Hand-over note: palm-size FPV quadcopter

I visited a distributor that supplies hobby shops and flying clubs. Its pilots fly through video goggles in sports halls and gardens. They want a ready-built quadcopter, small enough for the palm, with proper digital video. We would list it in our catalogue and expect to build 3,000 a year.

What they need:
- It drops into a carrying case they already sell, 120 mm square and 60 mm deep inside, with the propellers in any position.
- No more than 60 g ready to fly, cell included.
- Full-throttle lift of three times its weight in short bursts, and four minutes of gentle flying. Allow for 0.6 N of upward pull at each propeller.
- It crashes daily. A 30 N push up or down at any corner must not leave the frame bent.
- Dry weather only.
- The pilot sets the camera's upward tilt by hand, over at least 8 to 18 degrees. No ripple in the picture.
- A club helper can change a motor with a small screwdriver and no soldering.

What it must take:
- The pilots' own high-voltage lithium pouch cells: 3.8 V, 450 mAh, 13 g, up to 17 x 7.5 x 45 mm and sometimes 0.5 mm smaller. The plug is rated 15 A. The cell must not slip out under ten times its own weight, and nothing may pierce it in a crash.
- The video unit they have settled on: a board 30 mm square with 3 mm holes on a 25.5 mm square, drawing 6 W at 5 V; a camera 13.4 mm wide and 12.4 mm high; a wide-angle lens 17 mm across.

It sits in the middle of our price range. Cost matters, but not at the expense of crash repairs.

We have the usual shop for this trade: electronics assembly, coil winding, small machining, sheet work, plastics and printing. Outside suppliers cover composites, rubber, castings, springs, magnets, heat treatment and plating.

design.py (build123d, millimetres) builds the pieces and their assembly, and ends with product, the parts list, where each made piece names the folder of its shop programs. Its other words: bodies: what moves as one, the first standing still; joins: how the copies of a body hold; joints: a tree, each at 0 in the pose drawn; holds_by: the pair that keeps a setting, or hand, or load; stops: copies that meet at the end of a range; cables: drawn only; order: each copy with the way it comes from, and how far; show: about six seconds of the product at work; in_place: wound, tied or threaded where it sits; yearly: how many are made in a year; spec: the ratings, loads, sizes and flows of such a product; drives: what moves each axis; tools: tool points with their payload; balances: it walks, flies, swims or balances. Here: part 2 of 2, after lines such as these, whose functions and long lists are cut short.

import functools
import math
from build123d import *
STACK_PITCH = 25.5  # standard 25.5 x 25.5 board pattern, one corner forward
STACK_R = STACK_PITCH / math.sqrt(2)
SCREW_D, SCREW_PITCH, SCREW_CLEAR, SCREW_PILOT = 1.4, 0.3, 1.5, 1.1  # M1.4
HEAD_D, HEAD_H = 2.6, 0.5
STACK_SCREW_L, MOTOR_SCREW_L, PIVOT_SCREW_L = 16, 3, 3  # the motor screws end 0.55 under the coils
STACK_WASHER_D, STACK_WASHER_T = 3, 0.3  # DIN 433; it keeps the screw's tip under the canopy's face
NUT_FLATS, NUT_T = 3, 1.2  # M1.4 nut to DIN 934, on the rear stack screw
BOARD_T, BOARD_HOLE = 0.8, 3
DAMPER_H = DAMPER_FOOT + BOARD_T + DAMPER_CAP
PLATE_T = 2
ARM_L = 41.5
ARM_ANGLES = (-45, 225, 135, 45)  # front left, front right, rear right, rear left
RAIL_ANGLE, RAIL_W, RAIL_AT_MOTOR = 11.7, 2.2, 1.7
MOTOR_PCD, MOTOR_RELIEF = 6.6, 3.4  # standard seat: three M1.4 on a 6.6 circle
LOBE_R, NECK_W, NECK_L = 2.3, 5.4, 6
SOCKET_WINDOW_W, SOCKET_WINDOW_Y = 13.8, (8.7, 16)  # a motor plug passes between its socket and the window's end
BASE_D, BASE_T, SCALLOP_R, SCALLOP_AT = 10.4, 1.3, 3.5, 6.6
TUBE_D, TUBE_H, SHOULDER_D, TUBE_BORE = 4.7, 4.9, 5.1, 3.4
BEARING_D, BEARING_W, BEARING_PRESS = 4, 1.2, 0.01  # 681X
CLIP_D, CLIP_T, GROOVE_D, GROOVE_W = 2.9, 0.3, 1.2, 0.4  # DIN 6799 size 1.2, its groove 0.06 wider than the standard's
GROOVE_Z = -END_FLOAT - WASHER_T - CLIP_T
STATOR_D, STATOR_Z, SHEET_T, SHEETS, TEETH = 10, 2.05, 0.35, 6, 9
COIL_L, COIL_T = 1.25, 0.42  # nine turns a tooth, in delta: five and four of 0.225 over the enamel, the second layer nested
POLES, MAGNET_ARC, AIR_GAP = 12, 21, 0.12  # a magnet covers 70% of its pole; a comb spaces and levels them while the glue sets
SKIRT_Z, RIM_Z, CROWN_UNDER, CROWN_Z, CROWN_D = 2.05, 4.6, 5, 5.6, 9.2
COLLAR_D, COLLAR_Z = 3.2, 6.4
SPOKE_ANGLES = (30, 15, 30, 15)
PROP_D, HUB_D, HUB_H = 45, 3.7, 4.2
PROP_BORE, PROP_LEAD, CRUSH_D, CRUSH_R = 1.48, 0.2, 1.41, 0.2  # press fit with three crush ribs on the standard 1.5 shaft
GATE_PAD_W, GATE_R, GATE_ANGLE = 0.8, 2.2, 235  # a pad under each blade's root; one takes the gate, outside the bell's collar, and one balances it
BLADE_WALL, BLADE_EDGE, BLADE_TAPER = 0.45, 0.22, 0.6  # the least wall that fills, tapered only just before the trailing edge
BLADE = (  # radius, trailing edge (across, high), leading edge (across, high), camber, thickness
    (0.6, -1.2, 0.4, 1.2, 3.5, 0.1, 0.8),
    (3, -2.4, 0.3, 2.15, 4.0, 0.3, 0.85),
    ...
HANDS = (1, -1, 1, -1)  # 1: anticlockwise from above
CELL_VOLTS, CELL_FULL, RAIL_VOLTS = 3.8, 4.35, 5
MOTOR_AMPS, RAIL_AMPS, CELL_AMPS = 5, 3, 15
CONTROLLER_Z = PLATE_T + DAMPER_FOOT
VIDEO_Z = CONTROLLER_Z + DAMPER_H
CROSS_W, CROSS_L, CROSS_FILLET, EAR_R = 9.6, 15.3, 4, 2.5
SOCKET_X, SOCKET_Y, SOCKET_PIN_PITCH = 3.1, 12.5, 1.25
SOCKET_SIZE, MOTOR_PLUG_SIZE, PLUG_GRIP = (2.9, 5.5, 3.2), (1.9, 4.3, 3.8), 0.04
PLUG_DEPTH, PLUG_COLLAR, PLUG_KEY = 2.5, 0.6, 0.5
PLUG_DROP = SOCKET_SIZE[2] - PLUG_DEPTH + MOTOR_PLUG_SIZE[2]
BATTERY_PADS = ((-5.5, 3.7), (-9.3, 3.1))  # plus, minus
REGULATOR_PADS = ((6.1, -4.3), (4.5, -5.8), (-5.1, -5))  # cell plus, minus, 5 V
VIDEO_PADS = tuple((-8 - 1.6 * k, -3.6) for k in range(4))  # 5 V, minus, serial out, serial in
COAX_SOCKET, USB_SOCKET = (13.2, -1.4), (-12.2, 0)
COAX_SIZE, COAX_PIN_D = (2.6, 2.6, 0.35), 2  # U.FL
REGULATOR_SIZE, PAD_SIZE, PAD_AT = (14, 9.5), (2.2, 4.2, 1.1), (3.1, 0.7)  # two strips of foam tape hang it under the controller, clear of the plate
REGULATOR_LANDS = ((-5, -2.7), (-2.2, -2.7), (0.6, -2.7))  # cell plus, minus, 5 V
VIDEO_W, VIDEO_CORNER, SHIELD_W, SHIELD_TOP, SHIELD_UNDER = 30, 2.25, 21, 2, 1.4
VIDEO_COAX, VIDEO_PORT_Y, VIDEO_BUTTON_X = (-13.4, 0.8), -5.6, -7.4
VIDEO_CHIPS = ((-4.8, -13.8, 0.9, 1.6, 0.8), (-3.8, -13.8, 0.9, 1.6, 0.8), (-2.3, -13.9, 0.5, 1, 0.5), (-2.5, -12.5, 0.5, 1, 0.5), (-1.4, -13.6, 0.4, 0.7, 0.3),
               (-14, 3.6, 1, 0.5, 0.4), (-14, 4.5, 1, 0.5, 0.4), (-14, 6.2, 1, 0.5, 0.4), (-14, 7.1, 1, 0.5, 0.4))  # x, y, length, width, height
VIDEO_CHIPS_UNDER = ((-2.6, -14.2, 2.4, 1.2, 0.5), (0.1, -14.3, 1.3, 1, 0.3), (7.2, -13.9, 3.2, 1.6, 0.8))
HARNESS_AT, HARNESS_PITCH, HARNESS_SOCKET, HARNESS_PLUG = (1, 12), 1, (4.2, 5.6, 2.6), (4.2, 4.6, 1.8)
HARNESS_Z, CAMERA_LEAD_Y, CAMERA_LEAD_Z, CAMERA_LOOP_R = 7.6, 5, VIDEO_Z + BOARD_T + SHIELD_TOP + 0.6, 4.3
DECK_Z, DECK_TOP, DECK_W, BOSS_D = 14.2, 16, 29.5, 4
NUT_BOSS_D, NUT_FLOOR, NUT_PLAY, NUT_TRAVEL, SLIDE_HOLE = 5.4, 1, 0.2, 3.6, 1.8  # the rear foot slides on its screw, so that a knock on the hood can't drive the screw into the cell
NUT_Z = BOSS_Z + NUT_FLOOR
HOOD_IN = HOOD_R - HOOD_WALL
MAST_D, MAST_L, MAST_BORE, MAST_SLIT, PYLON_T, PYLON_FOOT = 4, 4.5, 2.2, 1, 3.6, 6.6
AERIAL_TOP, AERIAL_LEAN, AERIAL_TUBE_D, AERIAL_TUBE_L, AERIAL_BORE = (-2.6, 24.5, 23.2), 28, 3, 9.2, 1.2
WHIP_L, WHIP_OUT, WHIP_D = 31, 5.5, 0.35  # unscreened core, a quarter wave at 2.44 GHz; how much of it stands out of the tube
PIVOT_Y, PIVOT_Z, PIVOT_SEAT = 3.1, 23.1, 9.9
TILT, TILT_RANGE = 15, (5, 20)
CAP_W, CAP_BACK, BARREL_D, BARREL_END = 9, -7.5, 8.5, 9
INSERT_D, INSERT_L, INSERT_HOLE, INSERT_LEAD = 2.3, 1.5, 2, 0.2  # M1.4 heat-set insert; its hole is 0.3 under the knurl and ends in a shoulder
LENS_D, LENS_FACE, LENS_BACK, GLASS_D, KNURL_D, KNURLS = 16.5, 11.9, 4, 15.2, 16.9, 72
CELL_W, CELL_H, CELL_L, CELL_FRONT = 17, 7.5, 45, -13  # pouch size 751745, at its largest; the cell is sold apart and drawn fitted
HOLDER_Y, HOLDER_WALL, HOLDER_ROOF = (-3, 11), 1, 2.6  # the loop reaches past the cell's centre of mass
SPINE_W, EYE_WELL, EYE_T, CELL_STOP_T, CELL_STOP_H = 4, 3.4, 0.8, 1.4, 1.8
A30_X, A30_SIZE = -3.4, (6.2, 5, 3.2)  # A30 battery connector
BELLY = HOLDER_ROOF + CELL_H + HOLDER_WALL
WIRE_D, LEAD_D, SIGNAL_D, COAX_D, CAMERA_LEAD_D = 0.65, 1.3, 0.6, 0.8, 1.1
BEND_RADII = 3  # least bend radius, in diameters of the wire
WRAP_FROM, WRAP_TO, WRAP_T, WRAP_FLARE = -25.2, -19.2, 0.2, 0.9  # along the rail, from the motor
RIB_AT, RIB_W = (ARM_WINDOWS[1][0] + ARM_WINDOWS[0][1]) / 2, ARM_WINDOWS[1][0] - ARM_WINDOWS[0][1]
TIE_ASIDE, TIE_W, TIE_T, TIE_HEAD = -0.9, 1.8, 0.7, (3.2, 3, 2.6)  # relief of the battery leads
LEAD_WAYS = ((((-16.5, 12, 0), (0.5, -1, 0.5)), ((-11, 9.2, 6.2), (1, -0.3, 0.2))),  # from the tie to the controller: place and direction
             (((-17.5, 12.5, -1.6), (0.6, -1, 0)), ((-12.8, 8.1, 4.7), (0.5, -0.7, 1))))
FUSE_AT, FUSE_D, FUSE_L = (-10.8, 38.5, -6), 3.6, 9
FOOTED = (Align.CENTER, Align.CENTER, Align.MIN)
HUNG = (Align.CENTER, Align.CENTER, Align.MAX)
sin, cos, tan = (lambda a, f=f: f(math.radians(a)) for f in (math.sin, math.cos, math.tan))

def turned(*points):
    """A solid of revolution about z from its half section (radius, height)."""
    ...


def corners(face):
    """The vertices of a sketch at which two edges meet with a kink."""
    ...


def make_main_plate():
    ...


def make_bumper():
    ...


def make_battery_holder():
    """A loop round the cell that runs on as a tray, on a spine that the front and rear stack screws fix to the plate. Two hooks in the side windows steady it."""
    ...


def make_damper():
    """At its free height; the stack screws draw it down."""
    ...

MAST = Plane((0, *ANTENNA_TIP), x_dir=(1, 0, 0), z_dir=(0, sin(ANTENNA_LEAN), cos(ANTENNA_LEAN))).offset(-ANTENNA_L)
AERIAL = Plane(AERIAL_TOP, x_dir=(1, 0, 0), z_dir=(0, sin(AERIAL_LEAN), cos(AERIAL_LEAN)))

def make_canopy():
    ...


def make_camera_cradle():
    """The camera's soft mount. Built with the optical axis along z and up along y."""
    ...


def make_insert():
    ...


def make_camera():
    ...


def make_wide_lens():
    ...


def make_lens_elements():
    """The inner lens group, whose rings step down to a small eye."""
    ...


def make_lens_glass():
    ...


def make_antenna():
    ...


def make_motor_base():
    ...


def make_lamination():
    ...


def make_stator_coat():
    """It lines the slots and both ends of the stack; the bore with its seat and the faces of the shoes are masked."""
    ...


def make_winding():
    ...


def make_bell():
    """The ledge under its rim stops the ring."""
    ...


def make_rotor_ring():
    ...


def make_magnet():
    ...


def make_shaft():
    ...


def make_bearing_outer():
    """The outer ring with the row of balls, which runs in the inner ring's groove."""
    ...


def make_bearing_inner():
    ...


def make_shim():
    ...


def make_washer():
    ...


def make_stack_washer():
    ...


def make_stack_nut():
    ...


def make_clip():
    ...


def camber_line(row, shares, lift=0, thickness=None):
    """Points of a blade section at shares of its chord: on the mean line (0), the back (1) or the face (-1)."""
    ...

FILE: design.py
def blade_section(row):
    """Round at the leading edge, and tapered to a narrow land at the trailing edge."""
    chord = math.hypot(row[3] - row[1], row[4] - row[2])
    shares = (BLADE_TAPER / chord, 0.3, 0.5, 0.75, 1 - BLADE_WALL / 2 / chord)
    back, face = ([Vector(p) for p in camber_line(row, shares, lift)] for lift in (1, -1))
    (upper,), (lower,), (nose,) = camber_line(row, [0], 1, BLADE_EDGE), camber_line(row, [0], -1, BLADE_EDGE), camber_line(row, [1])
    return Face(Wire([Edge.make_spline(back, parameters=[0, 0.25, 0.5, 0.75, 1]), Edge.make_three_point_arc(back[-1], nose, face[-1]), Edge.make_spline(face[::-1], parameters=[0, 0.25, 0.5, 0.75, 1]),
                      Edge.make_line(face[0], lower), Edge.make_line(lower, upper), Edge.make_line(upper, back[0])]))


@functools.cache
def make_propeller_ccw():
    bore = PROP_BORE / 2
    with BuildPart() as blade:
        loft([blade_section(row) for row in BLADE])
        Cylinder(PROP_D / 2, 4 * HUB_H, mode=Mode.INTERSECT)
        with BuildSketch():
            with PolarLocations(GATE_R - GATE_PAD_W / 2, 1, GATE_ANGLE):
                SlotCenterToCenter(GATE_PAD_W, GATE_PAD_W)
        extrude(until=Until.NEXT)
    with BuildPart() as propeller:
        Cylinder(HUB_D / 2, HUB_H, align=FOOTED)
        with PolarLocations(0, 2):
            add(blade.part)
        add(turned((0, 0), (bore + PROP_LEAD, 0), (bore, 0.3), (bore, HUB_H - 0.3), (bore + PROP_LEAD, HUB_H), (0, HUB_H)), mode=Mode.SUBTRACT)
        with PolarLocations(CRUSH_D / 2 + CRUSH_R, 3):
            add(turned((0, 0.4), (CRUSH_R / 2, 0.4), (CRUSH_R, 0.9), (CRUSH_R, HUB_H - 0.9), (CRUSH_R / 2, HUB_H - 0.4), (0, HUB_H - 0.4)))
    return propeller.part


@functools.cache
def make_propeller_cw():
    with BuildPart() as propeller:
        add(make_propeller_ccw())
        mirror(about=Plane.YZ, mode=Mode.REPLACE)
    return propeller.part


def make_screw(length):
    """M1.4 precision screw with a low cross-recessed head."""
    with BuildPart() as screw:
        Cylinder(HEAD_D / 2, HEAD_H, align=FOOTED)
        fillet(screw.edges().group_by(Axis.Z)[-1], 0.2)
        Cylinder(SCREW_D / 2, length, align=HUNG)
        chamfer(screw.edges().group_by(Axis.Z)[0], 0.1)
        with BuildSketch(Plane.XY.offset(HEAD_H)):
            Rectangle(1.5, 0.35)
            Rectangle(0.35, 1.5)
        extrude(amount=-0.4, mode=Mode.SUBTRACT)
    return screw.part


# ---------------------------------------------------------------- electrics

SOCKETS = [(math.copysign(SOCKET_X, cos(a)), math.copysign(SOCKET_Y, sin(a))) for a in ARM_ANGLES]


@functools.cache
def controller_outline():
    with BuildSketch() as arm:
        Polygon((0, -CROSS_W / 2), (CROSS_L, -CROSS_W / 2), (STACK_R + EAR_R * sin(35), -EAR_R * cos(35)), (STACK_R + EAR_R * sin(35), EAR_R * cos(35)), (CROSS_L, CROSS_W / 2), (0, CROSS_W / 2), align=None)
        with Locations((STACK_R, 0)):
            Circle(EAR_R)
    with BuildSketch() as outline:
        with PolarLocations(0, 4):
            add(arm.sketch)
        fillet([v for v in outline.vertices() if Vector(v).length < CROSS_W], CROSS_FILLET)
        fillet([v for v in corners(outline.face()) if Vector(v).length < STACK_R], 2)
    return outline.sketch


@functools.cache
def make_controller_board():
    with BuildPart() as board:
        with BuildSketch():
            add(controller_outline())
            with PolarLocations(STACK_R, 4):
                Circle(BOARD_HOLE / 2, mode=Mode.SUBTRACT)
        extrude(amount=BOARD_T)
    return board.part


@functools.cache
def make_regulator_board():
    with BuildPart() as board:
        with BuildSketch():
            RectangleRounded(*REGULATOR_SIZE, 1)
        extrude(amount=BOARD_T)
    return board.part


def make_regulator_pad():
    with BuildPart() as pad:
        Box(*PAD_SIZE, align=HUNG)
    return pad.part


def motor_plug_section(under=0):
    """Two cut corners key it."""
    with BuildSketch() as section:
        Rectangle(MOTOR_PLUG_SIZE[0], MOTOR_PLUG_SIZE[1] - under)
        chamfer(vertices().group_by(Axis.X)[0], PLUG_KEY)
    return section.sketch


def make_motor_socket():
    with BuildPart() as socket:
        Box(*SOCKET_SIZE, align=HUNG)
        with BuildSketch(Plane.XY.offset(-SOCKET_SIZE[2])):
            add(motor_plug_section(PLUG_GRIP))
        extrude(amount=PLUG_DEPTH, mode=Mode.SUBTRACT)
        with Locations((SOCKET_SIZE[0] / 2, 0)):  # slot in the outer wall
            Box(0.5, 0.6, PLUG_DEPTH, align=HUNG, mode=Mode.SUBTRACT)
    return socket.part


def make_motor_plug():
    with BuildPart() as plug:
        extrude(motor_plug_section(), amount=MOTOR_PLUG_SIZE[2])
        Box(MOTOR_PLUG_SIZE[0], SOCKET_SIZE[1], PLUG_COLLAR, align=FOOTED)  # collar to pull it by
    return plug.part


def make_video_board():
    """Built square; its corner at -x, -y points forward."""
    with BuildPart() as board:
        with BuildSketch():
            RectangleRounded(VIDEO_W, VIDEO_W, VIDEO_CORNER)
            with GridLocations(STACK_PITCH, STACK_PITCH, 2, 2):
                Circle(BOARD_HOLE / 2, mode=Mode.SUBTRACT)
        extrude(amount=BOARD_T)
        with BuildSketch(Plane.XY.offset(BOARD_T)):
            RectangleRounded(SHIELD_W, SHIELD_W, 1.5)
        extrude(amount=SHIELD_TOP)
        with BuildSketch():
            RectangleRounded(SHIELD_W - 3, SHIELD_W - 3, 1.5)
        extrude(amount=-SHIELD_UNDER)
        for x, y, *size in VIDEO_CHIPS:
            with Locations((x, y, BOARD_T)):
                Box(*size, align=FOOTED)
        for x, y, *size in VIDEO_CHIPS_UNDER:
            with Locations((x, y)):
                Box(*size, align=HUNG)
        with Locations(Rot(0, 0, -45) * Pos(0, CAMERA_LEAD_Y, BOARD_T + SHIELD_TOP)):  # plug of the camera's lead
            Box(7, 2.6, CAMERA_LEAD_D + 0.1, align=(Align.CENTER, Align.MAX, Align.MIN))
    return board.part


def make_video_port():
    """USB-C receptacle, mouth toward -x."""
    with BuildPart() as port:
        with BuildSketch(Plane.YZ):
            with Locations((0, 1.5)):
                SlotOverall(8.9, 3)
        extrude(amount=4)
        with BuildSketch(Plane.YZ):
            with Locations((0, 1.5)):
                SlotOverall(8.34, 2.56)
                Rectangle(6.7, 0.7, mode=Mode.SUBTRACT)
        extrude(amount=3.6, mode=Mode.SUBTRACT)
    return port.part


def make_video_button():
    with BuildPart() as button:
        Box(3.8, 2.2, 1.5, align=FOOTED)
        with Locations((0, -1.3, 0.25)):
            Box(1.6, 0.8, 1, align=FOOTED)
    return button.part


def make_harness_socket():
    """Side-entry socket, mouth toward -x; it hangs under the video board."""
    with BuildPart() as socket:
        Box(*HARNESS_SOCKET, align=(Align.MIN, Align.CENTER, Align.MAX))
        with Locations((-1, 0, -HARNESS_SOCKET[2] / 2)):
            add(make_harness_plug(PLUG_GRIP), mode=Mode.SUBTRACT)
    return socket.part


def make_harness_plug(under=0):
    length, width, height = HARNESS_PLUG
    with BuildPart() as plug:
        Box(length, width - under, height, align=(Align.MIN, Align.CENTER, Align.CENTER))
        chamfer(plug.edges().filter_by(Axis.X).group_by(Axis.Z)[0], 0.5)
    return plug.part


def make_coax_socket():
    with BuildPart() as socket:
        Box(*COAX_SIZE, align=FOOTED)
        Cylinder(COAX_PIN_D / 2 - 0.1, 1.25, align=FOOTED)
    return socket.part


def make_coax_plug():
    """Its lead leaves along x."""
    with BuildPart() as plug:
        Cylinder(COAX_PIN_D / 2 + 0.15, 1.6, align=FOOTED)
        with Locations((0, 0, 1.1)):
            Box(3, 1.2, 1, align=(Align.MIN, Align.CENTER, Align.CENTER))
        with Locations((0, 0, 1.6)):  # the cap's folded tabs
            Box(1, 2.9, 0.25, align=HUNG)
            Box(2.9, 0.8, 0.25, align=HUNG)
        Cylinder(COAX_PIN_D / 2 - 0.11, 1.25 - COAX_SIZE[2], align=FOOTED, mode=Mode.SUBTRACT)
    return plug.part


def make_wire_wrap(side):
    """Tape round one rail and its three wires; x runs along the rail, and side says where the arm's edge lies."""
    with BuildPart() as wrap:
        for grow, mode in ((WRAP_T, Mode.ADD), (0, Mode.SUBTRACT)):
            edge, crown, top = RAIL_W / 2 + grow, (RAIL_W + grow) / 2 - 0.1, PLATE_T + WIRE_D + 0.05 + grow
            for x, flare in ((WRAP_FROM, WRAP_FLARE), (WRAP_TO, 0)):
                with BuildSketch(Plane.YZ.offset(x)):
                    Polygon(*[(side * y, z) for y, z in ((-edge, -grow), (edge + flare, -grow), (edge + flare, PLATE_T + grow), (crown, top), (-crown, top), (-edge, PLATE_T + 0.4 + grow))][::side], align=None)
            loft(mode=mode)
    return wrap.part


def make_lead_tie():
    """Round an arm's cross rib and both battery leads under it; x runs along the rib."""
    half = [(LEAD_D - 0.3, -LEAD_D), (LEAD_D + 0.05, -LEAD_D + 0.35), (LEAD_D + 0.05, -0.4), (RIB_W / 2, 0), (RIB_W / 2, PLATE_T)]
    with BuildPart() as tie:
        with BuildSketch(Plane.YZ):
            inside = Polygon(*half, *[(-y, z) for y, z in half[::-1]], align=None)
            offset(amount=TIE_T)
            add(inside, mode=Mode.SUBTRACT)
        extrude(amount=TIE_W / 2, both=True)
        with Locations((0, 0, PLATE_T + 0.1)):
            Box(*TIE_HEAD, align=FOOTED)
    return tie.part


def make_fuse():
    r, end = FUSE_D / 2, LEAD_D / 2 + 0.15
    return turned((0, 0), (end, 0), (r, 1), (r, FUSE_L - 1), (end, FUSE_L), (0, FUSE_L))


def make_cell():
    with BuildPart() as cell:
        with BuildSketch(Plane.XZ):
            RectangleRounded(CELL_W, CELL_H, 1.2)
        extrude(amount=-CELL_L)
        fillet([e for f in cell.faces().filter_by(Plane.XZ) for e in f.edges()], 0.8)
        with Locations((A30_X, CELL_L, 0)):
            add(make_cell_socket(), mode=Mode.SUBTRACT)
    return cell.part


def make_cell_socket():
    w, length, h = A30_SIZE
    with BuildPart() as socket:
        with BuildSketch(Plane.XZ):
            Rectangle(w, h)
            chamfer(vertices().group_by(Axis.X)[0], 0.8)
        extrude(amount=length / 2, both=True)
        with Locations((0, -length / 2, 0)):  # flange under the cell's wrap
            Box(w, 0.8, h + 1.4, align=(Align.CENTER, Align.MIN, Align.CENTER))
        with BuildSketch(Plane.XZ):
            with GridLocations(w / 2.2, 0, 2, 1):
                Circle(0.5)
        extrude(amount=-length / 2, mode=Mode.SUBTRACT)
    return socket.part


def make_battery_plug():
    w, length, h = A30_SIZE
    with BuildPart() as plug:
        with BuildSketch(Plane.XZ):
            Rectangle(w, h)
            chamfer(vertices().group_by(Axis.X)[0], 0.8)
        extrude(amount=-length)
        with BuildSketch(Plane.XZ):
            with GridLocations(w / 2.2, 0, 2, 1):
                Circle(0.51)
        extrude(amount=length / 2 - 0.2)
    return plug.part


# ---------------------------------------------------------------- places

FRAME, FLIP = Pos(0, 0, BELLY), Rot(180, 0, 0)
ARMS = [FRAME * Rot(0, 0, a) * Pos(ARM_L, 0) for a in ARM_ANGLES]
MOTORS = [arm * Pos(0, 0, PLATE_T) for arm in ARMS]
ROTORS = [Pos(motor.position) for motor in MOTORS]
BELLS = [rotor * Rot(0, 0, a) for rotor, a in zip(ROTORS, SPOKE_ANGLES)]
POSTS = [FRAME * Rot(0, 0, a) * Pos(STACK_R, 0) for a in (-90, 90, 0, 180)]  # front, rear, left, right
RAILS = [arm * Pos(0, -hand * (RAIL_AT_MOTOR - RAIL_W / 2 / cos(RAIL_ANGLE))) * Rot(0, 0, hand * RAIL_ANGLE) for arm, hand in zip(ARMS, HANDS)]
SEATS = [post * Pos(0, 0, -t) * FLIP for post, t in zip(POSTS, (EYE_T, EYE_T, 0, 0))]
JACKS = [FRAME * Pos(x, y, CONTROLLER_Z) * Rot(0, 0, 0 if x > 0 else 180) for x, y in SOCKETS]
REGULATOR = FRAME * Pos(0, 0, CONTROLLER_Z - PAD_SIZE[2]) * Rot(0, 180, 0)
VIDEO = FRAME * Pos(0, 0, VIDEO_Z) * Rot(0, 0, 45)
CAMERA = FRAME * Pos(0, PIVOT_Y, PIVOT_Z) * Rot(90 - TILT, 0, 0)
HARNESS = VIDEO * Pos(*HARNESS_AT)
HARNESS_END = HARNESS * Pos(-1, 0, -HARNESS_SOCKET[2] / 2)
COAX_SOCKETS = [FRAME * Pos(*COAX_SOCKET, CONTROLLER_Z + BOARD_T), VIDEO * Pos(*VIDEO_COAX, BOARD_T)]
COAX_PLUGS = [socket * Pos(0, 0, COAX_SIZE[2]) * Rot(0, 0, a) for socket, a in zip(COAX_SOCKETS, (140, 75))]
CELL = FRAME * Pos(0, CELL_FRONT, -HOLDER_ROOF - CELL_H / 2)
CELL_END = CELL * Pos(A30_X, CELL_L, 0)
FUSE = FRAME * Pos(FUSE_AT) * Rot(90, 0, 0)
TIE = FRAME * Rot(0, 0, ARM_ANGLES[2]) * Pos(RIB_AT, TIE_ASIDE) * Rot(0, 0, 90)
BEARING_ZS = (0, TUBE_H - BEARING_W)

if __name__ == "__main__":
    motor_screw, pivot_screw, stack_screw = make_screw(MOTOR_SCREW_L), make_screw(PIVOT_SCREW_L), make_screw(STACK_SCREW_L)
    insert, stack_washer, pad = make_insert(), make_stack_washer(), make_regulator_pad()
    coat, winding, magnet, shim, washer, clip = make_stator_coat(), make_winding(), make_magnet(), make_shim(), make_washer(), make_clip()
    outer_ring, inner_ring, socket, plug = make_bearing_outer(), make_bearing_inner(), make_motor_socket(), make_motor_plug()
    wrap_ccw, wrap_cw, coax_plug = make_wire_wrap(-1), make_wire_wrap(1), make_coax_plug()
    assembly = Compound(children=[
        FRAME * make_main_plate(),  # Main plate-1
        *[arm * Pos(NECK_L, 0, PLATE_T / 2) * make_bumper() for arm in ARMS],  # Bumper
        FRAME * make_battery_holder(),  # Battery holder-1
        *[motor * make_motor_base() for motor in MOTORS],  # Motor base
        *[motor * Pos(0, 0, STATOR_Z + k * SHEET_T) * make_lamination() for motor in MOTORS for k in range(SHEETS)],  # Lamination
        *[motor * Pos(0, 0, STATOR_Z) * coat for motor in MOTORS],  # Stator coat
        *[motor * Pos(0, 0, STATOR_Z) * winding for motor in MOTORS],  # Winding
        *[motor * Pos(0, 0, z) * outer_ring for motor in MOTORS for z in BEARING_ZS],  # Bearing outer ring
        *[motor * Pos(0, 0, z) * inner_ring for motor in MOTORS for z in BEARING_ZS],  # Bearing inner ring
        *[arm * Rot(0, 0, a) * Pos(MOTOR_PCD / 2, 0) * FLIP * motor_screw for arm in ARMS for a in (0, 120, 240)],  # Motor screw
        *[bell * make_bell() for bell in BELLS],  # Bell
        *[bell * Pos(0, 0, SKIRT_Z) * make_rotor_ring() for bell in BELLS],  # Rotor ring
        *[bell * Pos(0, 0, STATOR_Z) * Rot(0, 0, k * 360 / POLES) * magnet for bell in BELLS for k in range(POLES)],  # Magnet
        *[rotor * make_shaft() for rotor in ROTORS],  # Shaft
        *[rotor * Pos(0, 0, TUBE_H) * shim for rotor in ROTORS],  # Shim
        *[rotor * Pos(0, 0, GROOVE_Z + CLIP_T) * washer for rotor in ROTORS],  # Washer
        *[rotor * Pos(0, 0, GROOVE_Z) * clip for rotor in ROTORS],  # Shaft clip
        *[rotor * Pos(0, 0, COLLAR_Z) * make_propeller_ccw() for rotor in ROTORS[0::2]],  # Propeller CCW
        *[rotor * Pos(0, 0, COLLAR_Z) * make_propeller_cw() for rotor in ROTORS[1::2]],  # Propeller CW
        *[rail * wrap_ccw for rail in RAILS[0::2]],  # Wire wrap A
        *[rail * wrap_cw for rail in RAILS[1::2]],  # Wire wrap B
        *[FRAME * Pos(side * PAD_AT[0], PAD_AT[1], CONTROLLER_Z) * pad for side in (1, -1)],  # Regulator pad
        REGULATOR * make_regulator_board(),  # Regulator board-1
        FRAME * Pos(0, 0, CONTROLLER_Z) * make_controller_board(),  # Controller board-1
        *[jack * socket for jack in JACKS],  # Motor socket
        *[jack * Pos(0, 0, -PLUG_DROP) * plug for jack in JACKS],  # Motor plug
        *[post * Pos(0, 0, PLATE_T + k * DAMPER_H) * make_damper() for k in (0, 1) for post in POSTS],  # Damper
        VIDEO * make_video_board(),  # Video board-1
        VIDEO * Pos(-VIDEO_W / 2 + 0.3, VIDEO_PORT_Y, BOARD_T) * make_video_port(),  # Video port-1
        VIDEO * Pos(VIDEO_BUTTON_X, -VIDEO_W / 2 + 1.5, BOARD_T) * make_video_button(),  # Video button-1
        HARNESS * make_harness_socket(),  # Harness socket-1
        HARNESS_END * make_harness_plug(),  # Harness plug-1
        COAX_SOCKETS[0] * make_coax_socket(),  # Coax socket-1
        COAX_SOCKETS[1] * make_coax_socket(),  # Video socket-1
        *[place * coax_plug for place in COAX_PLUGS],  # Coax plug
        FRAME * make_canopy(),  # Canopy-1
        FRAME * Pos(0, STACK_R, NUT_Z) * make_stack_nut(),  # Stack nut-1
        *[seat * stack_washer for seat in SEATS],  # Stack washer
        *[seat * Pos(0, 0, STACK_WASHER_T) * stack_screw for seat in (SEATS[0], *SEATS[2:])],  # Stack screw
        SEATS[1] * Pos(0, 0, STACK_WASHER_T) * stack_screw,  # Rear stack screw-1
        CAMERA * make_camera_cradle(),  # Camera cradle-1
        *[CAMERA * Rot(0, a, 0) * Pos(0, 0, HOOD_IN - INSERT_L) * insert for a in (90, -90)],  # Insert
        CAMERA * make_camera(),  # Camera-1
        CAMERA * make_wide_lens(),  # Wide lens-1
        CAMERA * make_lens_elements(),  # Lens elements-1
        CAMERA * make_lens_glass(),  # Lens glass-1
        *[CAMERA * Rot(0, a, 0) * Pos(0, 0, PIVOT_SEAT) * pivot_screw for a in (90, -90)],  # Pivot screw
        FRAME * MAST.location * make_antenna(),  # Video antenna-1
        CELL * make_cell(),  # Cell-1
        CELL_END * make_cell_socket(),  # Cell socket-1
        CELL_END * Pos(0, A30_SIZE[1] / 2, 0) * make_battery_plug(),  # Battery plug-1
        FUSE * make_fuse(),  # Fuse-1
        TIE * make_lead_tie(),  # Lead tie-1
    ])


VIDEO_UNIT = "O4 digital video transmitter 5 V 6 W, 30 x 30, with USB-C port and bind button"
LENS_UNIT = "wide-angle add-on lens 159 deg"
CELL_UNIT = "LiHV pouch cell 751745, 1S 3.8 V 450 mAh 80C with A30 socket"
BEARING_UNIT = "ball bearing 681X 1.5 x 4 x 1.2"
TAPE = "acetate cloth tape 6 mm"
ROTOR_NAMES = ("front left rotor", "front right rotor", "rear right rotor", "rear left rotor")


def screw(length, pitch):
    kind = "with thread-locking patch" if pitch > 0 else "thread-forming"
    return {"bought": f"precision screw M1.4x{length}, low cross head, {kind}", "material": "steel", "finish": "blackened steel",
            "threads": [{"male": True, "d": SCREW_D, "pitch": pitch, "from": [0, 0, 0], "to": [0, 0, -length]}]}


def copies(name, count, motor):
    """The copies of a piece in one motor."""
    return [f"{name}-{motor * count + k + 1}" for k in range(count)]


def every(name, count):
    return copies(name, count, 0)


def propeller(motor):
    return f"Propeller {'CCW' if HANDS[motor] > 0 else 'CW'}-{motor // 2 + 1}"


def wrap(motor):
    return f"Wire wrap {'A' if HANDS[motor] > 0 else 'B'}-{motor // 2 + 1}"


def rotor_body(m):
    return [f"Bell-{m + 1}", f"Rotor ring-{m + 1}", f"Shaft-{m + 1}", f"Shaft clip-{m + 1}", propeller(m), *copies("Magnet", POLES, m), f"Shim-{m + 1}", f"Washer-{m + 1}", *copies("Bearing inner ring", 2, m)]


def motor_joins(m):
    base, bell, shaft, yoke, sheets = f"Motor base-{m + 1}", f"Bell-{m + 1}", f"Shaft-{m + 1}", f"Rotor ring-{m + 1}", copies("Lamination", SHEETS, m)
    return [
        [sheets[0], base, "glue"], *[[upper, lower, "glue"] for lower, upper in zip(sheets, sheets[1:])],
        [f"Stator coat-{m + 1}", sheets[-1], "glue"], [f"Winding-{m + 1}", f"Stator coat-{m + 1}", "glue"],
        *[[race, base, "press"] for race in copies("Bearing outer ring", 2, m)],
        [yoke, bell, "glue"], *[[pole, yoke, "glue"] for pole in copies("Magnet", POLES, m)],
        [shaft, bell, "press"], [f"Shaft clip-{m + 1}", shaft, "snap"], [propeller(m), shaft, "press"],
        [f"Bumper-{m + 1}", "Main plate-1", "snap"], [wrap(m), "Main plate-1", "glue"],
        [f"Motor socket-{m + 1}", "Controller board-1", "solder"], [f"Motor plug-{m + 1}", f"Motor socket-{m + 1}", "press"],
    ]


def put(names, way, travel, **more):
    return {"put": [names] if isinstance(names, str) else names, "from": list(way), "travel": travel, **more}


UP, DOWN, FORE, AFT = (0, 0, 1), (0, 0, -1), (0, -1, 0), (0, 1, 0)
SIGHT = (0, -cos(TILT), sin(TILT))


def motor_steps(m):
    n, (lower, upper) = m + 1, zip(copies("Bearing outer ring", 2, m), copies("Bearing inner ring", 2, m))
    first, *sheets = copies("Lamination", SHEETS, m)
    return [
        {"group": f"stator {n}", "steps": [{"put": [first]}, *[put(sheet, UP, 5) for sheet in sheets], {"put": [f"Stator coat-{n}"], "in_place": "poured"}, {"put": [f"Winding-{n}"], "in_place": "wound"}]},
        {"group": f"rotor {n}", "steps": [{"put": [f"Bell-{n}"]}, put(f"Rotor ring-{n}", DOWN, 5), *[put(copies("Magnet", POLES, m)[k::2], DOWN, 5) for k in (0, 1)], put(f"Shaft-{n}", UP, 10), put(f"Shim-{n}", DOWN, 8)]},
        {"group": f"motor {n}", "steps": [
            {"put": [f"Motor base-{n}"]}, put(f"@stator {n}", UP, 5),
            put(list(lower), DOWN, 4), put(list(upper), UP, 4), put(f"@rotor {n}", UP, 8), put(f"Washer-{n}", DOWN, 3), put(f"Shaft clip-{n}", (-1, 0, 0), 8)]},
        put(f"@motor {n}", UP, 8), put(copies("Motor screw", 3, m), DOWN, 6),
        put(f"Bumper-{n}", (cos(ARM_ANGLES[m]), sin(ARM_ANGLES[m]), 0), 6),
    ]


def plug_path(m):
    """Out of its socket, sideways under it and up through the window's end, the way its wires run."""
    side, drop = math.copysign(1, SOCKETS[m][0]), PLUG_DEPTH + 0.2
    return [[0, 0, -drop], [side * (SOCKET_WINDOW_W / 2 - SOCKET_X - MOTOR_PLUG_SIZE[0] / 2 - 0.1), 0, 0], [0, 0, drop + PLATE_T], [side, 0, 0], [0, 0, 8]]


def cable(d, finish, *points, body="frame"):
    """A wire through points given as (place, direction), counted from the plate's underside."""
    return {"d": d, "finish": finish, "through": [[rest[0] if rest else body, list((FRAME * Pos(at)).position), list(Vector(way).normalized())] for at, way, *rest in points]}


def u_turn(start, way, end):
    """Points with their directions round a half circle, which sets out along way."""
    start, end = Vector(start), Vector(end)
    across, ahead = (start - end) / 2, Vector(way).normalized() * (start - end).length / 2
    return [((start + end) / 2 + across * cos(a) + ahead * sin(a), (ahead * cos(a) - across * sin(a)).normalized()) for a in range(0, 181, 45)]


def phase_wire(m, k):
    """Fine-stranded silicone wire from the winding along the rail, under the wrap, down the window's end and in a slanting loop up into the plug."""
    rail, (x, y), lie = FRAME.inverse() * RAILS[m], SOCKETS[m], PLATE_T + WIRE_D / 2 + 0.02
    on_rail = lambda along, across, z=lie: (rail * Pos(along, -HANDS[m] * across, z)).position
    inward, side, end = on_rail(0, 0) - on_rail(1, 0), math.copysign(1, x), math.copysign(1, y)
    across, pin, mouth = k * (WIRE_D + 0.03), y + end * k * SOCKET_PIN_PITCH, CONTROLLER_Z - PLUG_DROP
    out = SOCKET_WINDOW_W / 2 - SOCKET_X - WIRE_D / 2 - 0.05
    aside = math.sqrt((2 * BEND_RADII * WIRE_D) ** 2 - out**2)
    return cable(WIRE_D, "black rubber",
                 (on_rail(-3.9, 1.2 * across - 0.5, PLATE_T + STATOR_Z - COIL_T - 0.4), inward + Vector(0, 0, -0.4)), (on_rail(-7.4, across), inward), (on_rail(WRAP_TO, across), inward), (on_rail(WRAP_FROM, across), inward),
                 ((x + side * (out + 0.5), pin + end * (aside - 0.2), lie), (-side, -0.2 * end, -0.9)), *u_turn((x + side * out, pin + end * aside, mouth), DOWN, (x, pin, mouth)))


def local(place, x=0, y=0, z=0):
    """A point of a placed piece, counted from the plate's underside."""
    return (FRAME.inverse() * place * Pos(x, y, z)).position


def battery_lead(k):
    """From the plug round and forward beside the cell, through the tie, up the rear right arm's window and onto the controller."""
    (x, y), hand, top = BATTERY_PADS[k], 1 - 2 * k, CONTROLLER_Z + BOARD_T + LEAD_D / 2
    start, beside, side = local(CELL_END, hand * A30_SIZE[0] / 4.4, 1.5 * A30_SIZE[1]), local(FUSE) + (0, 0, k * (FUSE_D + LEAD_D)), hand * LEAD_D / 2
    along = TIE.x_axis.direction
    return [*u_turn(start, AFT, (beside.X, start.Y, beside.Z)), (beside, FORE), (beside + Vector(FORE) * FUSE_L, FORE),
            (local(TIE, -4, side, -1.1), along + (0, 0, 0.3 * (1 - k))), (local(TIE, 0, side, -LEAD_D / 2), along), *LEAD_WAYS[k], ((x, y, top), (1, -1, 0))]


def regulator_lead(k, finish):
    """From the step-up board's land; the cell's two poles go round the controller's edge. All three are soldered on the bench, and move with the controller."""
    (x, y), start = REGULATOR_PADS[k], local(REGULATOR, *REGULATOR_LANDS[k], -SIGNAL_D / 2)
    if x < 0:
        return cable(SIGNAL_D, finish, (start, (x - start.X, y - start.Y, 0)), ((x, y, CONTROLLER_Z + 0.1), (x - start.X, y - start.Y, 6)))
    out, pad = Vector(1, -1, 0).normalized(), Vector(x, y, CONTROLLER_Z + BOARD_T + SIGNAL_D / 2)
    return cable(SIGNAL_D, finish, (start, out), *u_turn(pad + 1.3 * out - (0, 0, pad.Z - start.Z), out, pad + 1.3 * out + (0, 0, 0.6)), (pad, -out + (0, 0, -0.8)))


def harness_wire(k, finish):
    """About 35 mm long, in a loop between the boards: the video board is plugged while it lies beside the stack."""
    end, (x, y), lane = local(HARNESS_END, 0, (1.5 - k) * HARNESS_PITCH), VIDEO_PADS[k], (k - 1.5) * (SIGNAL_D + 0.1)
    return cable(SIGNAL_D, finish, (end, -HARNESS.x_axis.direction), ((-10.8 - lane, 4.8, HARNESS_Z + 0.3), FORE), ((-7.6, 1.6 + lane, HARNESS_Z), (1, 0, 0)),
                 *u_turn((-1.5, 1.6 + lane, HARNESS_Z), (1, 0, 0), (-1.5, -4.4 - lane, HARNESS_Z)), ((x + 3, -4.4 - lane, HARNESS_Z - 0.1), (-1, 0, -0.1)),
                 ((x, y, CONTROLLER_Z + BOARD_T + SIGNAL_D / 2), (-1, 0.5, -0.7)))


def camera_lead():
    """50 mm long, in a loop on the video board's shield: it is plugged while the hood lies beside the stack."""
    z, side, back = CAMERA_LEAD_Z, CAMERA_LOOP_R, 2 * BEND_RADII * CAMERA_LEAD_D - CAMERA_LOOP_R
    return cable(CAMERA_LEAD_D, "black rubber", (local(CAMERA, 3, 0, CAP_BACK), (0, 1, -0.27), "camera"), *u_turn((3, 9.4, z + 8), AFT, (side, 9.4, z))[1:],
                 *u_turn((side, 2, z), FORE, (-side, 2, z)), *u_turn((-side, CAMERA_LEAD_Y, z), AFT, (back, CAMERA_LEAD_Y, z)))


def receiver_aerial():
    """Coax from its plug, then the bare core: round the rear damper, up through the canopy's tube and out."""
    tube = [(AERIAL.from_local_coords((0, 0, z)), AERIAL.z_dir) for z in (-AERIAL_TUBE_L - 1, 0, WHIP_OUT)]
    core = [(Vector(-3.2, 15.2, 7.6), (-0.7, 1, 0.1)), (Vector(-3.9, 18.4, 10.3), (0.2, 0.3, 1)), *tube]
    way = Vector(-1, 0.8, 0).normalized()
    screen_end = core[0][0] - way * (WHIP_L - sum((b - a).length for (a, _), (b, _) in zip(core, core[1:])))
    return [cable(COAX_D, "black rubber", coax_end(0), (screen_end, way)), cable(WHIP_D, "#d8d8d8 plastic", (screen_end, way), *core)]


def coax_end(k):
    return local(COAX_PLUGS[k], 3, 0, 1.1), COAX_PLUGS[k].x_axis.direction


product = {
    "name": "1S nano FPV quadcopter",
    "yearly": 3000,
    "pieces": {
        "Main plate": {"folder": "main_plate", "material": "aluminium 7075-T6", "finish": "#1c1c1e anodised aluminium"},
        "Bumper": {"folder": "bumper", "material": "TPU", "finish": "#2c2c2e plastic"},
        "Battery holder": {"folder": "battery_holder", "material": "TPU", "finish": "#38383a plastic"},
        "Canopy": {"folder": "canopy", "material": "PA12", "finish": "#38383a plastic"},
        "Camera cradle": {"folder": "camera_cradle", "material": "TPU", "finish": "black plastic"},
        "Damper": {"folder": "damper", "material": "silicone", "finish": "#c8c8c8 plastic"},
        "Motor base": {"folder": "motor_base", "material": "aluminium 7075-T6", "finish": "#5a1fb4 anodised aluminium", "threads": [
            {"male": False, "d": SCREW_D, "pitch": SCREW_PITCH, "from": [MOTOR_PCD / 2 * cos(a), MOTOR_PCD / 2 * sin(a), 0], "to": [MOTOR_PCD / 2 * cos(a), MOTOR_PCD / 2 * sin(a), BASE_T]} for a in (0, 120, 240)]},
        "Lamination": {"folder": "lamination", "material": "electrical steel M270-35A", "finish": "steel"},
        "Bell": {"folder": "bell", "material": "aluminium 7075-T6", "finish": "#e0a010 anodised aluminium"},
        "Rotor ring": {"folder": "rotor_ring", "material": "free-cutting steel 11SMnPb30", "finish": "nickel"},
        "Shaft": {"folder": "shaft", "material": "stainless steel 420", "finish": "stainless steel"},
        "Propeller CCW": {"folder": "propeller_ccw", "material": "PA6", "finish": "#b4b4b6 clear"},
        "Propeller CW": {"folder": "propeller_cw", "material": "PA6", "finish": "#b4b4b6 clear"},
        "Controller board": {"folder": "controller_board", "material": "FR4", "finish": "#e6e8d2 plastic"},
        "Regulator board": {"folder": "regulator_board", "material": "FR4", "finish": "black plastic"},
        "Stator coat": {"bought": "insulating epoxy resin powder, class F, fused on 0.08 thick", "material": "resin", "finish": "#7f9480 plastic"},
        "Winding": {"bought": "enamelled copper wire 0.2, motor winding of nine coils for 19800 rpm/V, 5 A", "material": "copper", "finish": "copper", "grams": 0.21},
        "Magnet": {"bought": "neodymium arc magnet N52H 2 x 2.1 x 0.3", "material": "neodymium", "finish": "nickel", "grams": 0.009},
        "Bearing outer ring": {"bought": BEARING_UNIT, "material": "steel", "finish": "steel", "grams": 0.06},
        "Bearing inner ring": {"bought": BEARING_UNIT, "material": "steel", "finish": "steel", "grams": 0.02},
        "Shim": {"bought": "shim washer 1.5 x 2.3 x 0.1", "material": "brass", "finish": "brass"},
        "Washer": {"bought": "shim washer 1.5 x 2.3 x 0.25", "material": "brass", "finish": "brass"},
        "Shaft clip": {"bought": "E-clip DIN 6799 size 1.2", "material": "spring steel", "finish": "blackened steel"},
        "Motor screw": screw(MOTOR_SCREW_L, SCREW_PITCH),
        "Pivot screw": screw(PIVOT_SCREW_L, SCREW_PITCH),
        "Stack screw": screw(STACK_SCREW_L, -SCREW_PITCH),
        "Rear stack screw": screw(STACK_SCREW_L, SCREW_PITCH),
        "Stack washer": {"bought": "washer DIN 433 1.5 x 3 x 0.3", "material": "steel", "finish": "blackened steel"},
        "Stack nut": {"bought": "nylon hexagon nut M1.4, 3 across flats", "material": "nylon", "finish": "black plastic", "threads": [
            {"male": False, "d": SCREW_D, "pitch": SCREW_PITCH, "from": [0, 0, 0], "to": [0, 0, NUT_T]}]},
        "Insert": {"bought": "knurled heat-set insert M1.4 x 1.5 x 2.3", "material": "brass", "finish": "brass", "threads": [
            {"male": False, "d": SCREW_D, "pitch": SCREW_PITCH, "from": [0, 0, INSERT_L], "to": [0, 0, 0]}]},
        "Regulator pad": {"bought": "double-sided acrylic foam tape 2.2 x 1.1", "material": "foam", "finish": "black plastic"},
        "Lead tie": {"bought": "cable tie 1.8 x 60", "material": "nylon", "finish": "black plastic"},
        "Fuse": {"bought": f"axial time-lag fuse {CELL_AMPS} A 32 V in heat-shrink sleeve", "material": "plastic", "finish": "black plastic", "grams": 0.3},
        "Motor socket": {"bought": "upright socket, 3 pins at 1.25 mm", "material": "nylon", "finish": "#ece8d8 plastic", "grams": 0.08},
        "Motor plug": {"bought": "keyed plug, 3 pins at 1.25 mm", "material": "nylon", "finish": "#ece8d8 plastic", "grams": 0.05},
        "Wire wrap A": {"bought": TAPE + ", cut for rotors 1 and 3", "material": "fabric", "finish": "#38383a plastic", "grams": 0.03},
        "Wire wrap B": {"bought": TAPE + ", cut for rotors 2 and 4", "material": "fabric", "finish": "#38383a plastic", "grams": 0.03},
        "Video board": {"bought": VIDEO_UNIT, "material": "FR4", "finish": "#16161a plastic", "grams": 4.7},
        "Video port": {"bought": VIDEO_UNIT, "material": "stainless steel", "finish": "stainless steel", "grams": 0.3},
        "Video button": {"bought": VIDEO_UNIT, "material": "stainless steel", "finish": "stainless steel", "grams": 0.1},
        "Harness socket": {"bought": VIDEO_UNIT, "material": "nylon", "finish": "#ece8d8 plastic", "grams": 0.08},
        "Harness plug": {"bought": "keyed plug, 4 pins at 1 mm", "material": "nylon", "finish": "#ece8d8 plastic", "grams": 0.04},
        "Coax socket": {"bought": "U.FL socket", "material": "brass", "finish": "#e8e4dc plastic", "grams": 0.02},
        "Video socket": {"bought": VIDEO_UNIT, "material": "brass", "finish": "#e8e4dc plastic", "grams": 0.02},
        "Coax plug": {"bought": "U.FL plug", "material": "brass", "finish": "brass", "grams": 0.04},
        "Camera": {"bought": "O4 camera module 4K", "material": "plastic", "finish": "black plastic", "grams": 3.1},
        "Wide lens": {"bought": LENS_UNIT, "material": "plastic", "finish": "#18181a plastic", "grams": 2.7},
        "Lens elements": {"bought": LENS_UNIT, "material": "glass", "finish": "#0c3c20 paint", "grams": 0.8},
        "Lens glass": {"bought": LENS_UNIT, "material": "glass", "finish": "#14452a clear", "grams": 0.2},
        "Video antenna": {"bought": "5.8 GHz sleeved dipole antenna with U.FL lead", "material": "plastic", "finish": "#262628 plastic", "grams": 0.7},
        "Cell": {"bought": CELL_UNIT, "material": "lithium polymer", "finish": "#2a2a2c plastic", "grams": 12.7},
        "Cell socket": {"bought": CELL_UNIT, "material": "nylon", "finish": "black plastic", "grams": 0.3},
        "Battery plug": {"bought": f"A30 battery plug {CELL_AMPS} A", "material": "nylon", "finish": "black plastic", "grams": 0.4},
    },
    "bodies": {
        "frame": ["Main plate-1"],
        **{name: rotor_body(m) for m, name in enumerate(ROTOR_NAMES)},
        "camera": ["Camera cradle-1", "Camera-1", "Wide lens-1", "Lens elements-1", "Lens glass-1", *every("Insert", 2), *every("Pivot screw", 2)],
    },
    "joins": [
        *[join for m in range(4) for join in motor_joins(m)],
        *[[pad, other, "glue"] for pad in every("Regulator pad", 2) for other in ("Controller board-1", "Regulator board-1")],
        *[[damper, board, "snap"] for k, board in enumerate(("Controller board-1", "Video board-1")) for damper in copies("Damper", 4, k)],
        *[[insert, "Camera cradle-1", "press"] for insert in every("Insert", 2)],  # melted in with a hot tip
        ["Camera-1", "Camera cradle-1", "snap"], ["Wide lens-1", "Camera-1", "press"], ["Video antenna-1", "Canopy-1", "press"],
        ["Coax socket-1", "Controller board-1", "solder"], ["Harness plug-1", "Harness socket-1", "press"],
        ["Coax plug-1", "Coax socket-1", "press"], ["Coax plug-2", "Video socket-1", "press"],
        ["Battery holder-1", "Main plate-1", "snap"], ["Lead tie-1", "Main plate-1", "tie"],
        ["Cell-1", "Battery holder-1", "press"], ["Battery plug-1", "Cell socket-1", "press"],  # the holder grips by its ribs, plugs by their contacts
    ],
    "joints": [
        *[{"name": name, "type": "hinge", "on": "frame", "moves": name, "at": list(rotor.position), "axis": [0, 0, hand]} for name, rotor, hand in zip(ROTOR_NAMES, ROTORS, HANDS)],
        {"name": "camera tilt", "type": "hinge", "on": "frame", "moves": "camera", "at": list(CAMERA.position), "axis": [-1, 0, 0], "range": [a - TILT for a in TILT_RANGE], "holds_by": ["Camera cradle-1", "Canopy-1"]},
    ],

    "stops": [{"joint": "camera tilt", "at": a - TILT, "between": ["Camera cradle-1", "Canopy-1"]} for a in TILT_RANGE],
    "drives": [{"joint": name, "by": [f"Winding-{m + 1}", f"Magnet-{m * POLES + 1}"], "rated": 0.0014, "peak": 0.0024, "speed": 450000, "brake": False} for m, name in enumerate(ROTOR_NAMES)],
    "tools": [{"on": "Camera-1", "at": list((CAMERA * Pos(0, 0, LENS_FACE)).position), "payload_kg": 0}],  # it carries its camera and cell, and has no rated payload
    "balances": True,
    # Cell rail, 3.0 to 4.35 V, 15 A steady and 22 A for three seconds: cell, A30 plug, 15 A time-lag fuse, 22 AWG leads, controller. It feeds the four bridges (5 A each, from
    #   7 A transistors; three phase wires to each motor, whose position is read from the same wires) and the step-up board (red and black lead).
    #   The controller reads this current at a shunt and throttles back to those figures; a bridge whose motor gives no back-EMF shuts off.
    # 5 V rail, 3 A: step-up board, orange lead, controller, four-wire harness, video unit; the camera hangs on that unit's micro-coax lead.
    # 3.3 V rail, 1 A: regulator on the controller, for its processor, gyro, log memory and receiver.
    # Stop: the radio's arming switch and loss of signal shut the bridges; pulling the plug isolates the cell.
    # The cell has no protection circuit of its own: the controller calls for landing at 3.5 V, and a supervisor on each board shuts its rail off at 2.63 V. It is charged off the aircraft.
    #   The step-up board waits about six seconds before it does, so the video unit and the processor stay on through a burst of throttle.
    "cables": [
        *[phase_wire(m, k) for m in range(4) for k in (-1, 0, 1)],
        cable(LEAD_D, "red rubber", *battery_lead(0)[:6]), cable(LEAD_D, "red rubber", *battery_lead(0)[6:]), cable(LEAD_D, "black rubber", *battery_lead(1)),
        *[regulator_lead(k, f"{colour} rubber") for k, colour in enumerate(("red", "black", "orange"))],
        *[harness_wire(k, f"{colour} rubber") for k, colour in enumerate(("red", "black", "white", "grey"))],
        camera_lead(),
        cable(COAX_D, "black rubber", coax_end(1), ((-11.5, -2.4, 13.4), (0.4, 1, 0.1)), ((-6.5, 6, 13.4), (0.8, 1, 0.1)), ((-3, 11.6, 18), (0.5, 0.2, 1)),
              (MAST.from_local_coords((0, 0, -MAST_L)), MAST.z_dir)),
        *receiver_aerial(),
    ],
    "order": [
        {"put": ["Main plate-1"]},
        *[step for m in range(4) for step in motor_steps(m)],
        {"group": "controller", "steps": [{"put": ["Controller board-1"]}, put(every("Motor socket", 4), DOWN, 5), put(every("Regulator pad", 2), DOWN, 5), put("Regulator board-1", DOWN, 8),
                                          put("Coax socket-1", UP, 3), put("Coax plug-1", UP, 3), put(copies("Damper", 4, 0), DOWN, 6)]},
        put("@controller", UP, 10), put("Fuse-1", DOWN, 5),
        *[{"put": [f"Motor plug-{m + 1}"], "path": plug_path(m)} for m in range(4)],
        {"put": [wrap(m) for m in range(4)], "in_place": "wound"}, {"put": ["Lead tie-1"], "in_place": "tied"},
        {"group": "video", "steps": [{"put": ["Video board-1", "Video port-1", "Video button-1", "Video socket-1", "Harness socket-1"]}, put("Harness plug-1", -HARNESS.x_axis.direction, 5),
                                     put("Coax plug-2", UP, 3), put(copies("Damper", 4, 1), DOWN, 6)]},
        put("@video", UP, 10),
        {"group": "camera", "steps": [{"put": ["Camera cradle-1"]}, put("Insert-1", (1, 0, 0), 4), put("Insert-2", (-1, 0, 0), 4), put("Camera-1", [-v for v in SIGHT], 16)]},
        {"group": "hood", "steps": [
            {"put": ["Canopy-1"]}, put("@camera", DOWN, 24), put("Pivot screw-1", (1, 0, 0), 6), put("Pivot screw-2", (-1, 0, 0), 6),
            put(["Wide lens-1", "Lens elements-1", "Lens glass-1"], SIGHT, 14)]},
        put("@hood", UP, 12), put("Video antenna-1", MAST.z_dir, 10),
        {"put": ["Stack nut-1"], "path": [[0, 0, DECK_TOP - NUT_Z + 0.5], [NUT_BOSS_D * cos(60), NUT_BOSS_D * sin(60), 0]]},
        put("Battery holder-1", DOWN, 6), put(every("Stack washer", 4), DOWN, 12), put([*every("Stack screw", 3), "Rear stack screw-1"], DOWN, 28),
        put([propeller(m) for m in range(4)], UP, 8),
        put(["Cell-1", "Cell socket-1"], AFT, 46), put("Battery plug-1", AFT, 6),
    ],
    "show": [
        {"move": {"camera tilt": TILT_RANGE[0] - TILT}, "seconds": 0.7},
        {"move": {"camera tilt": TILT_RANGE[1] - TILT}, "seconds": 0.8},
        {"move": {name: 720 for name in ROTOR_NAMES}, "seconds": 1.5},
        {"move": {name: 4320 for name in ROTOR_NAMES}, "seconds": 3, "steady": True},
    ],
    "spec": {"grams": 54, "volts": CELL_VOLTS, "run_hours": 0.07,
             "loads": [{"on": propeller(m), "newtons": 0.6, "way": list(UP), "at": list((ROTORS[m] * Pos(0, 0, COLLAR_Z + HUB_H / 2)).position)} for m in range(4)]},
}
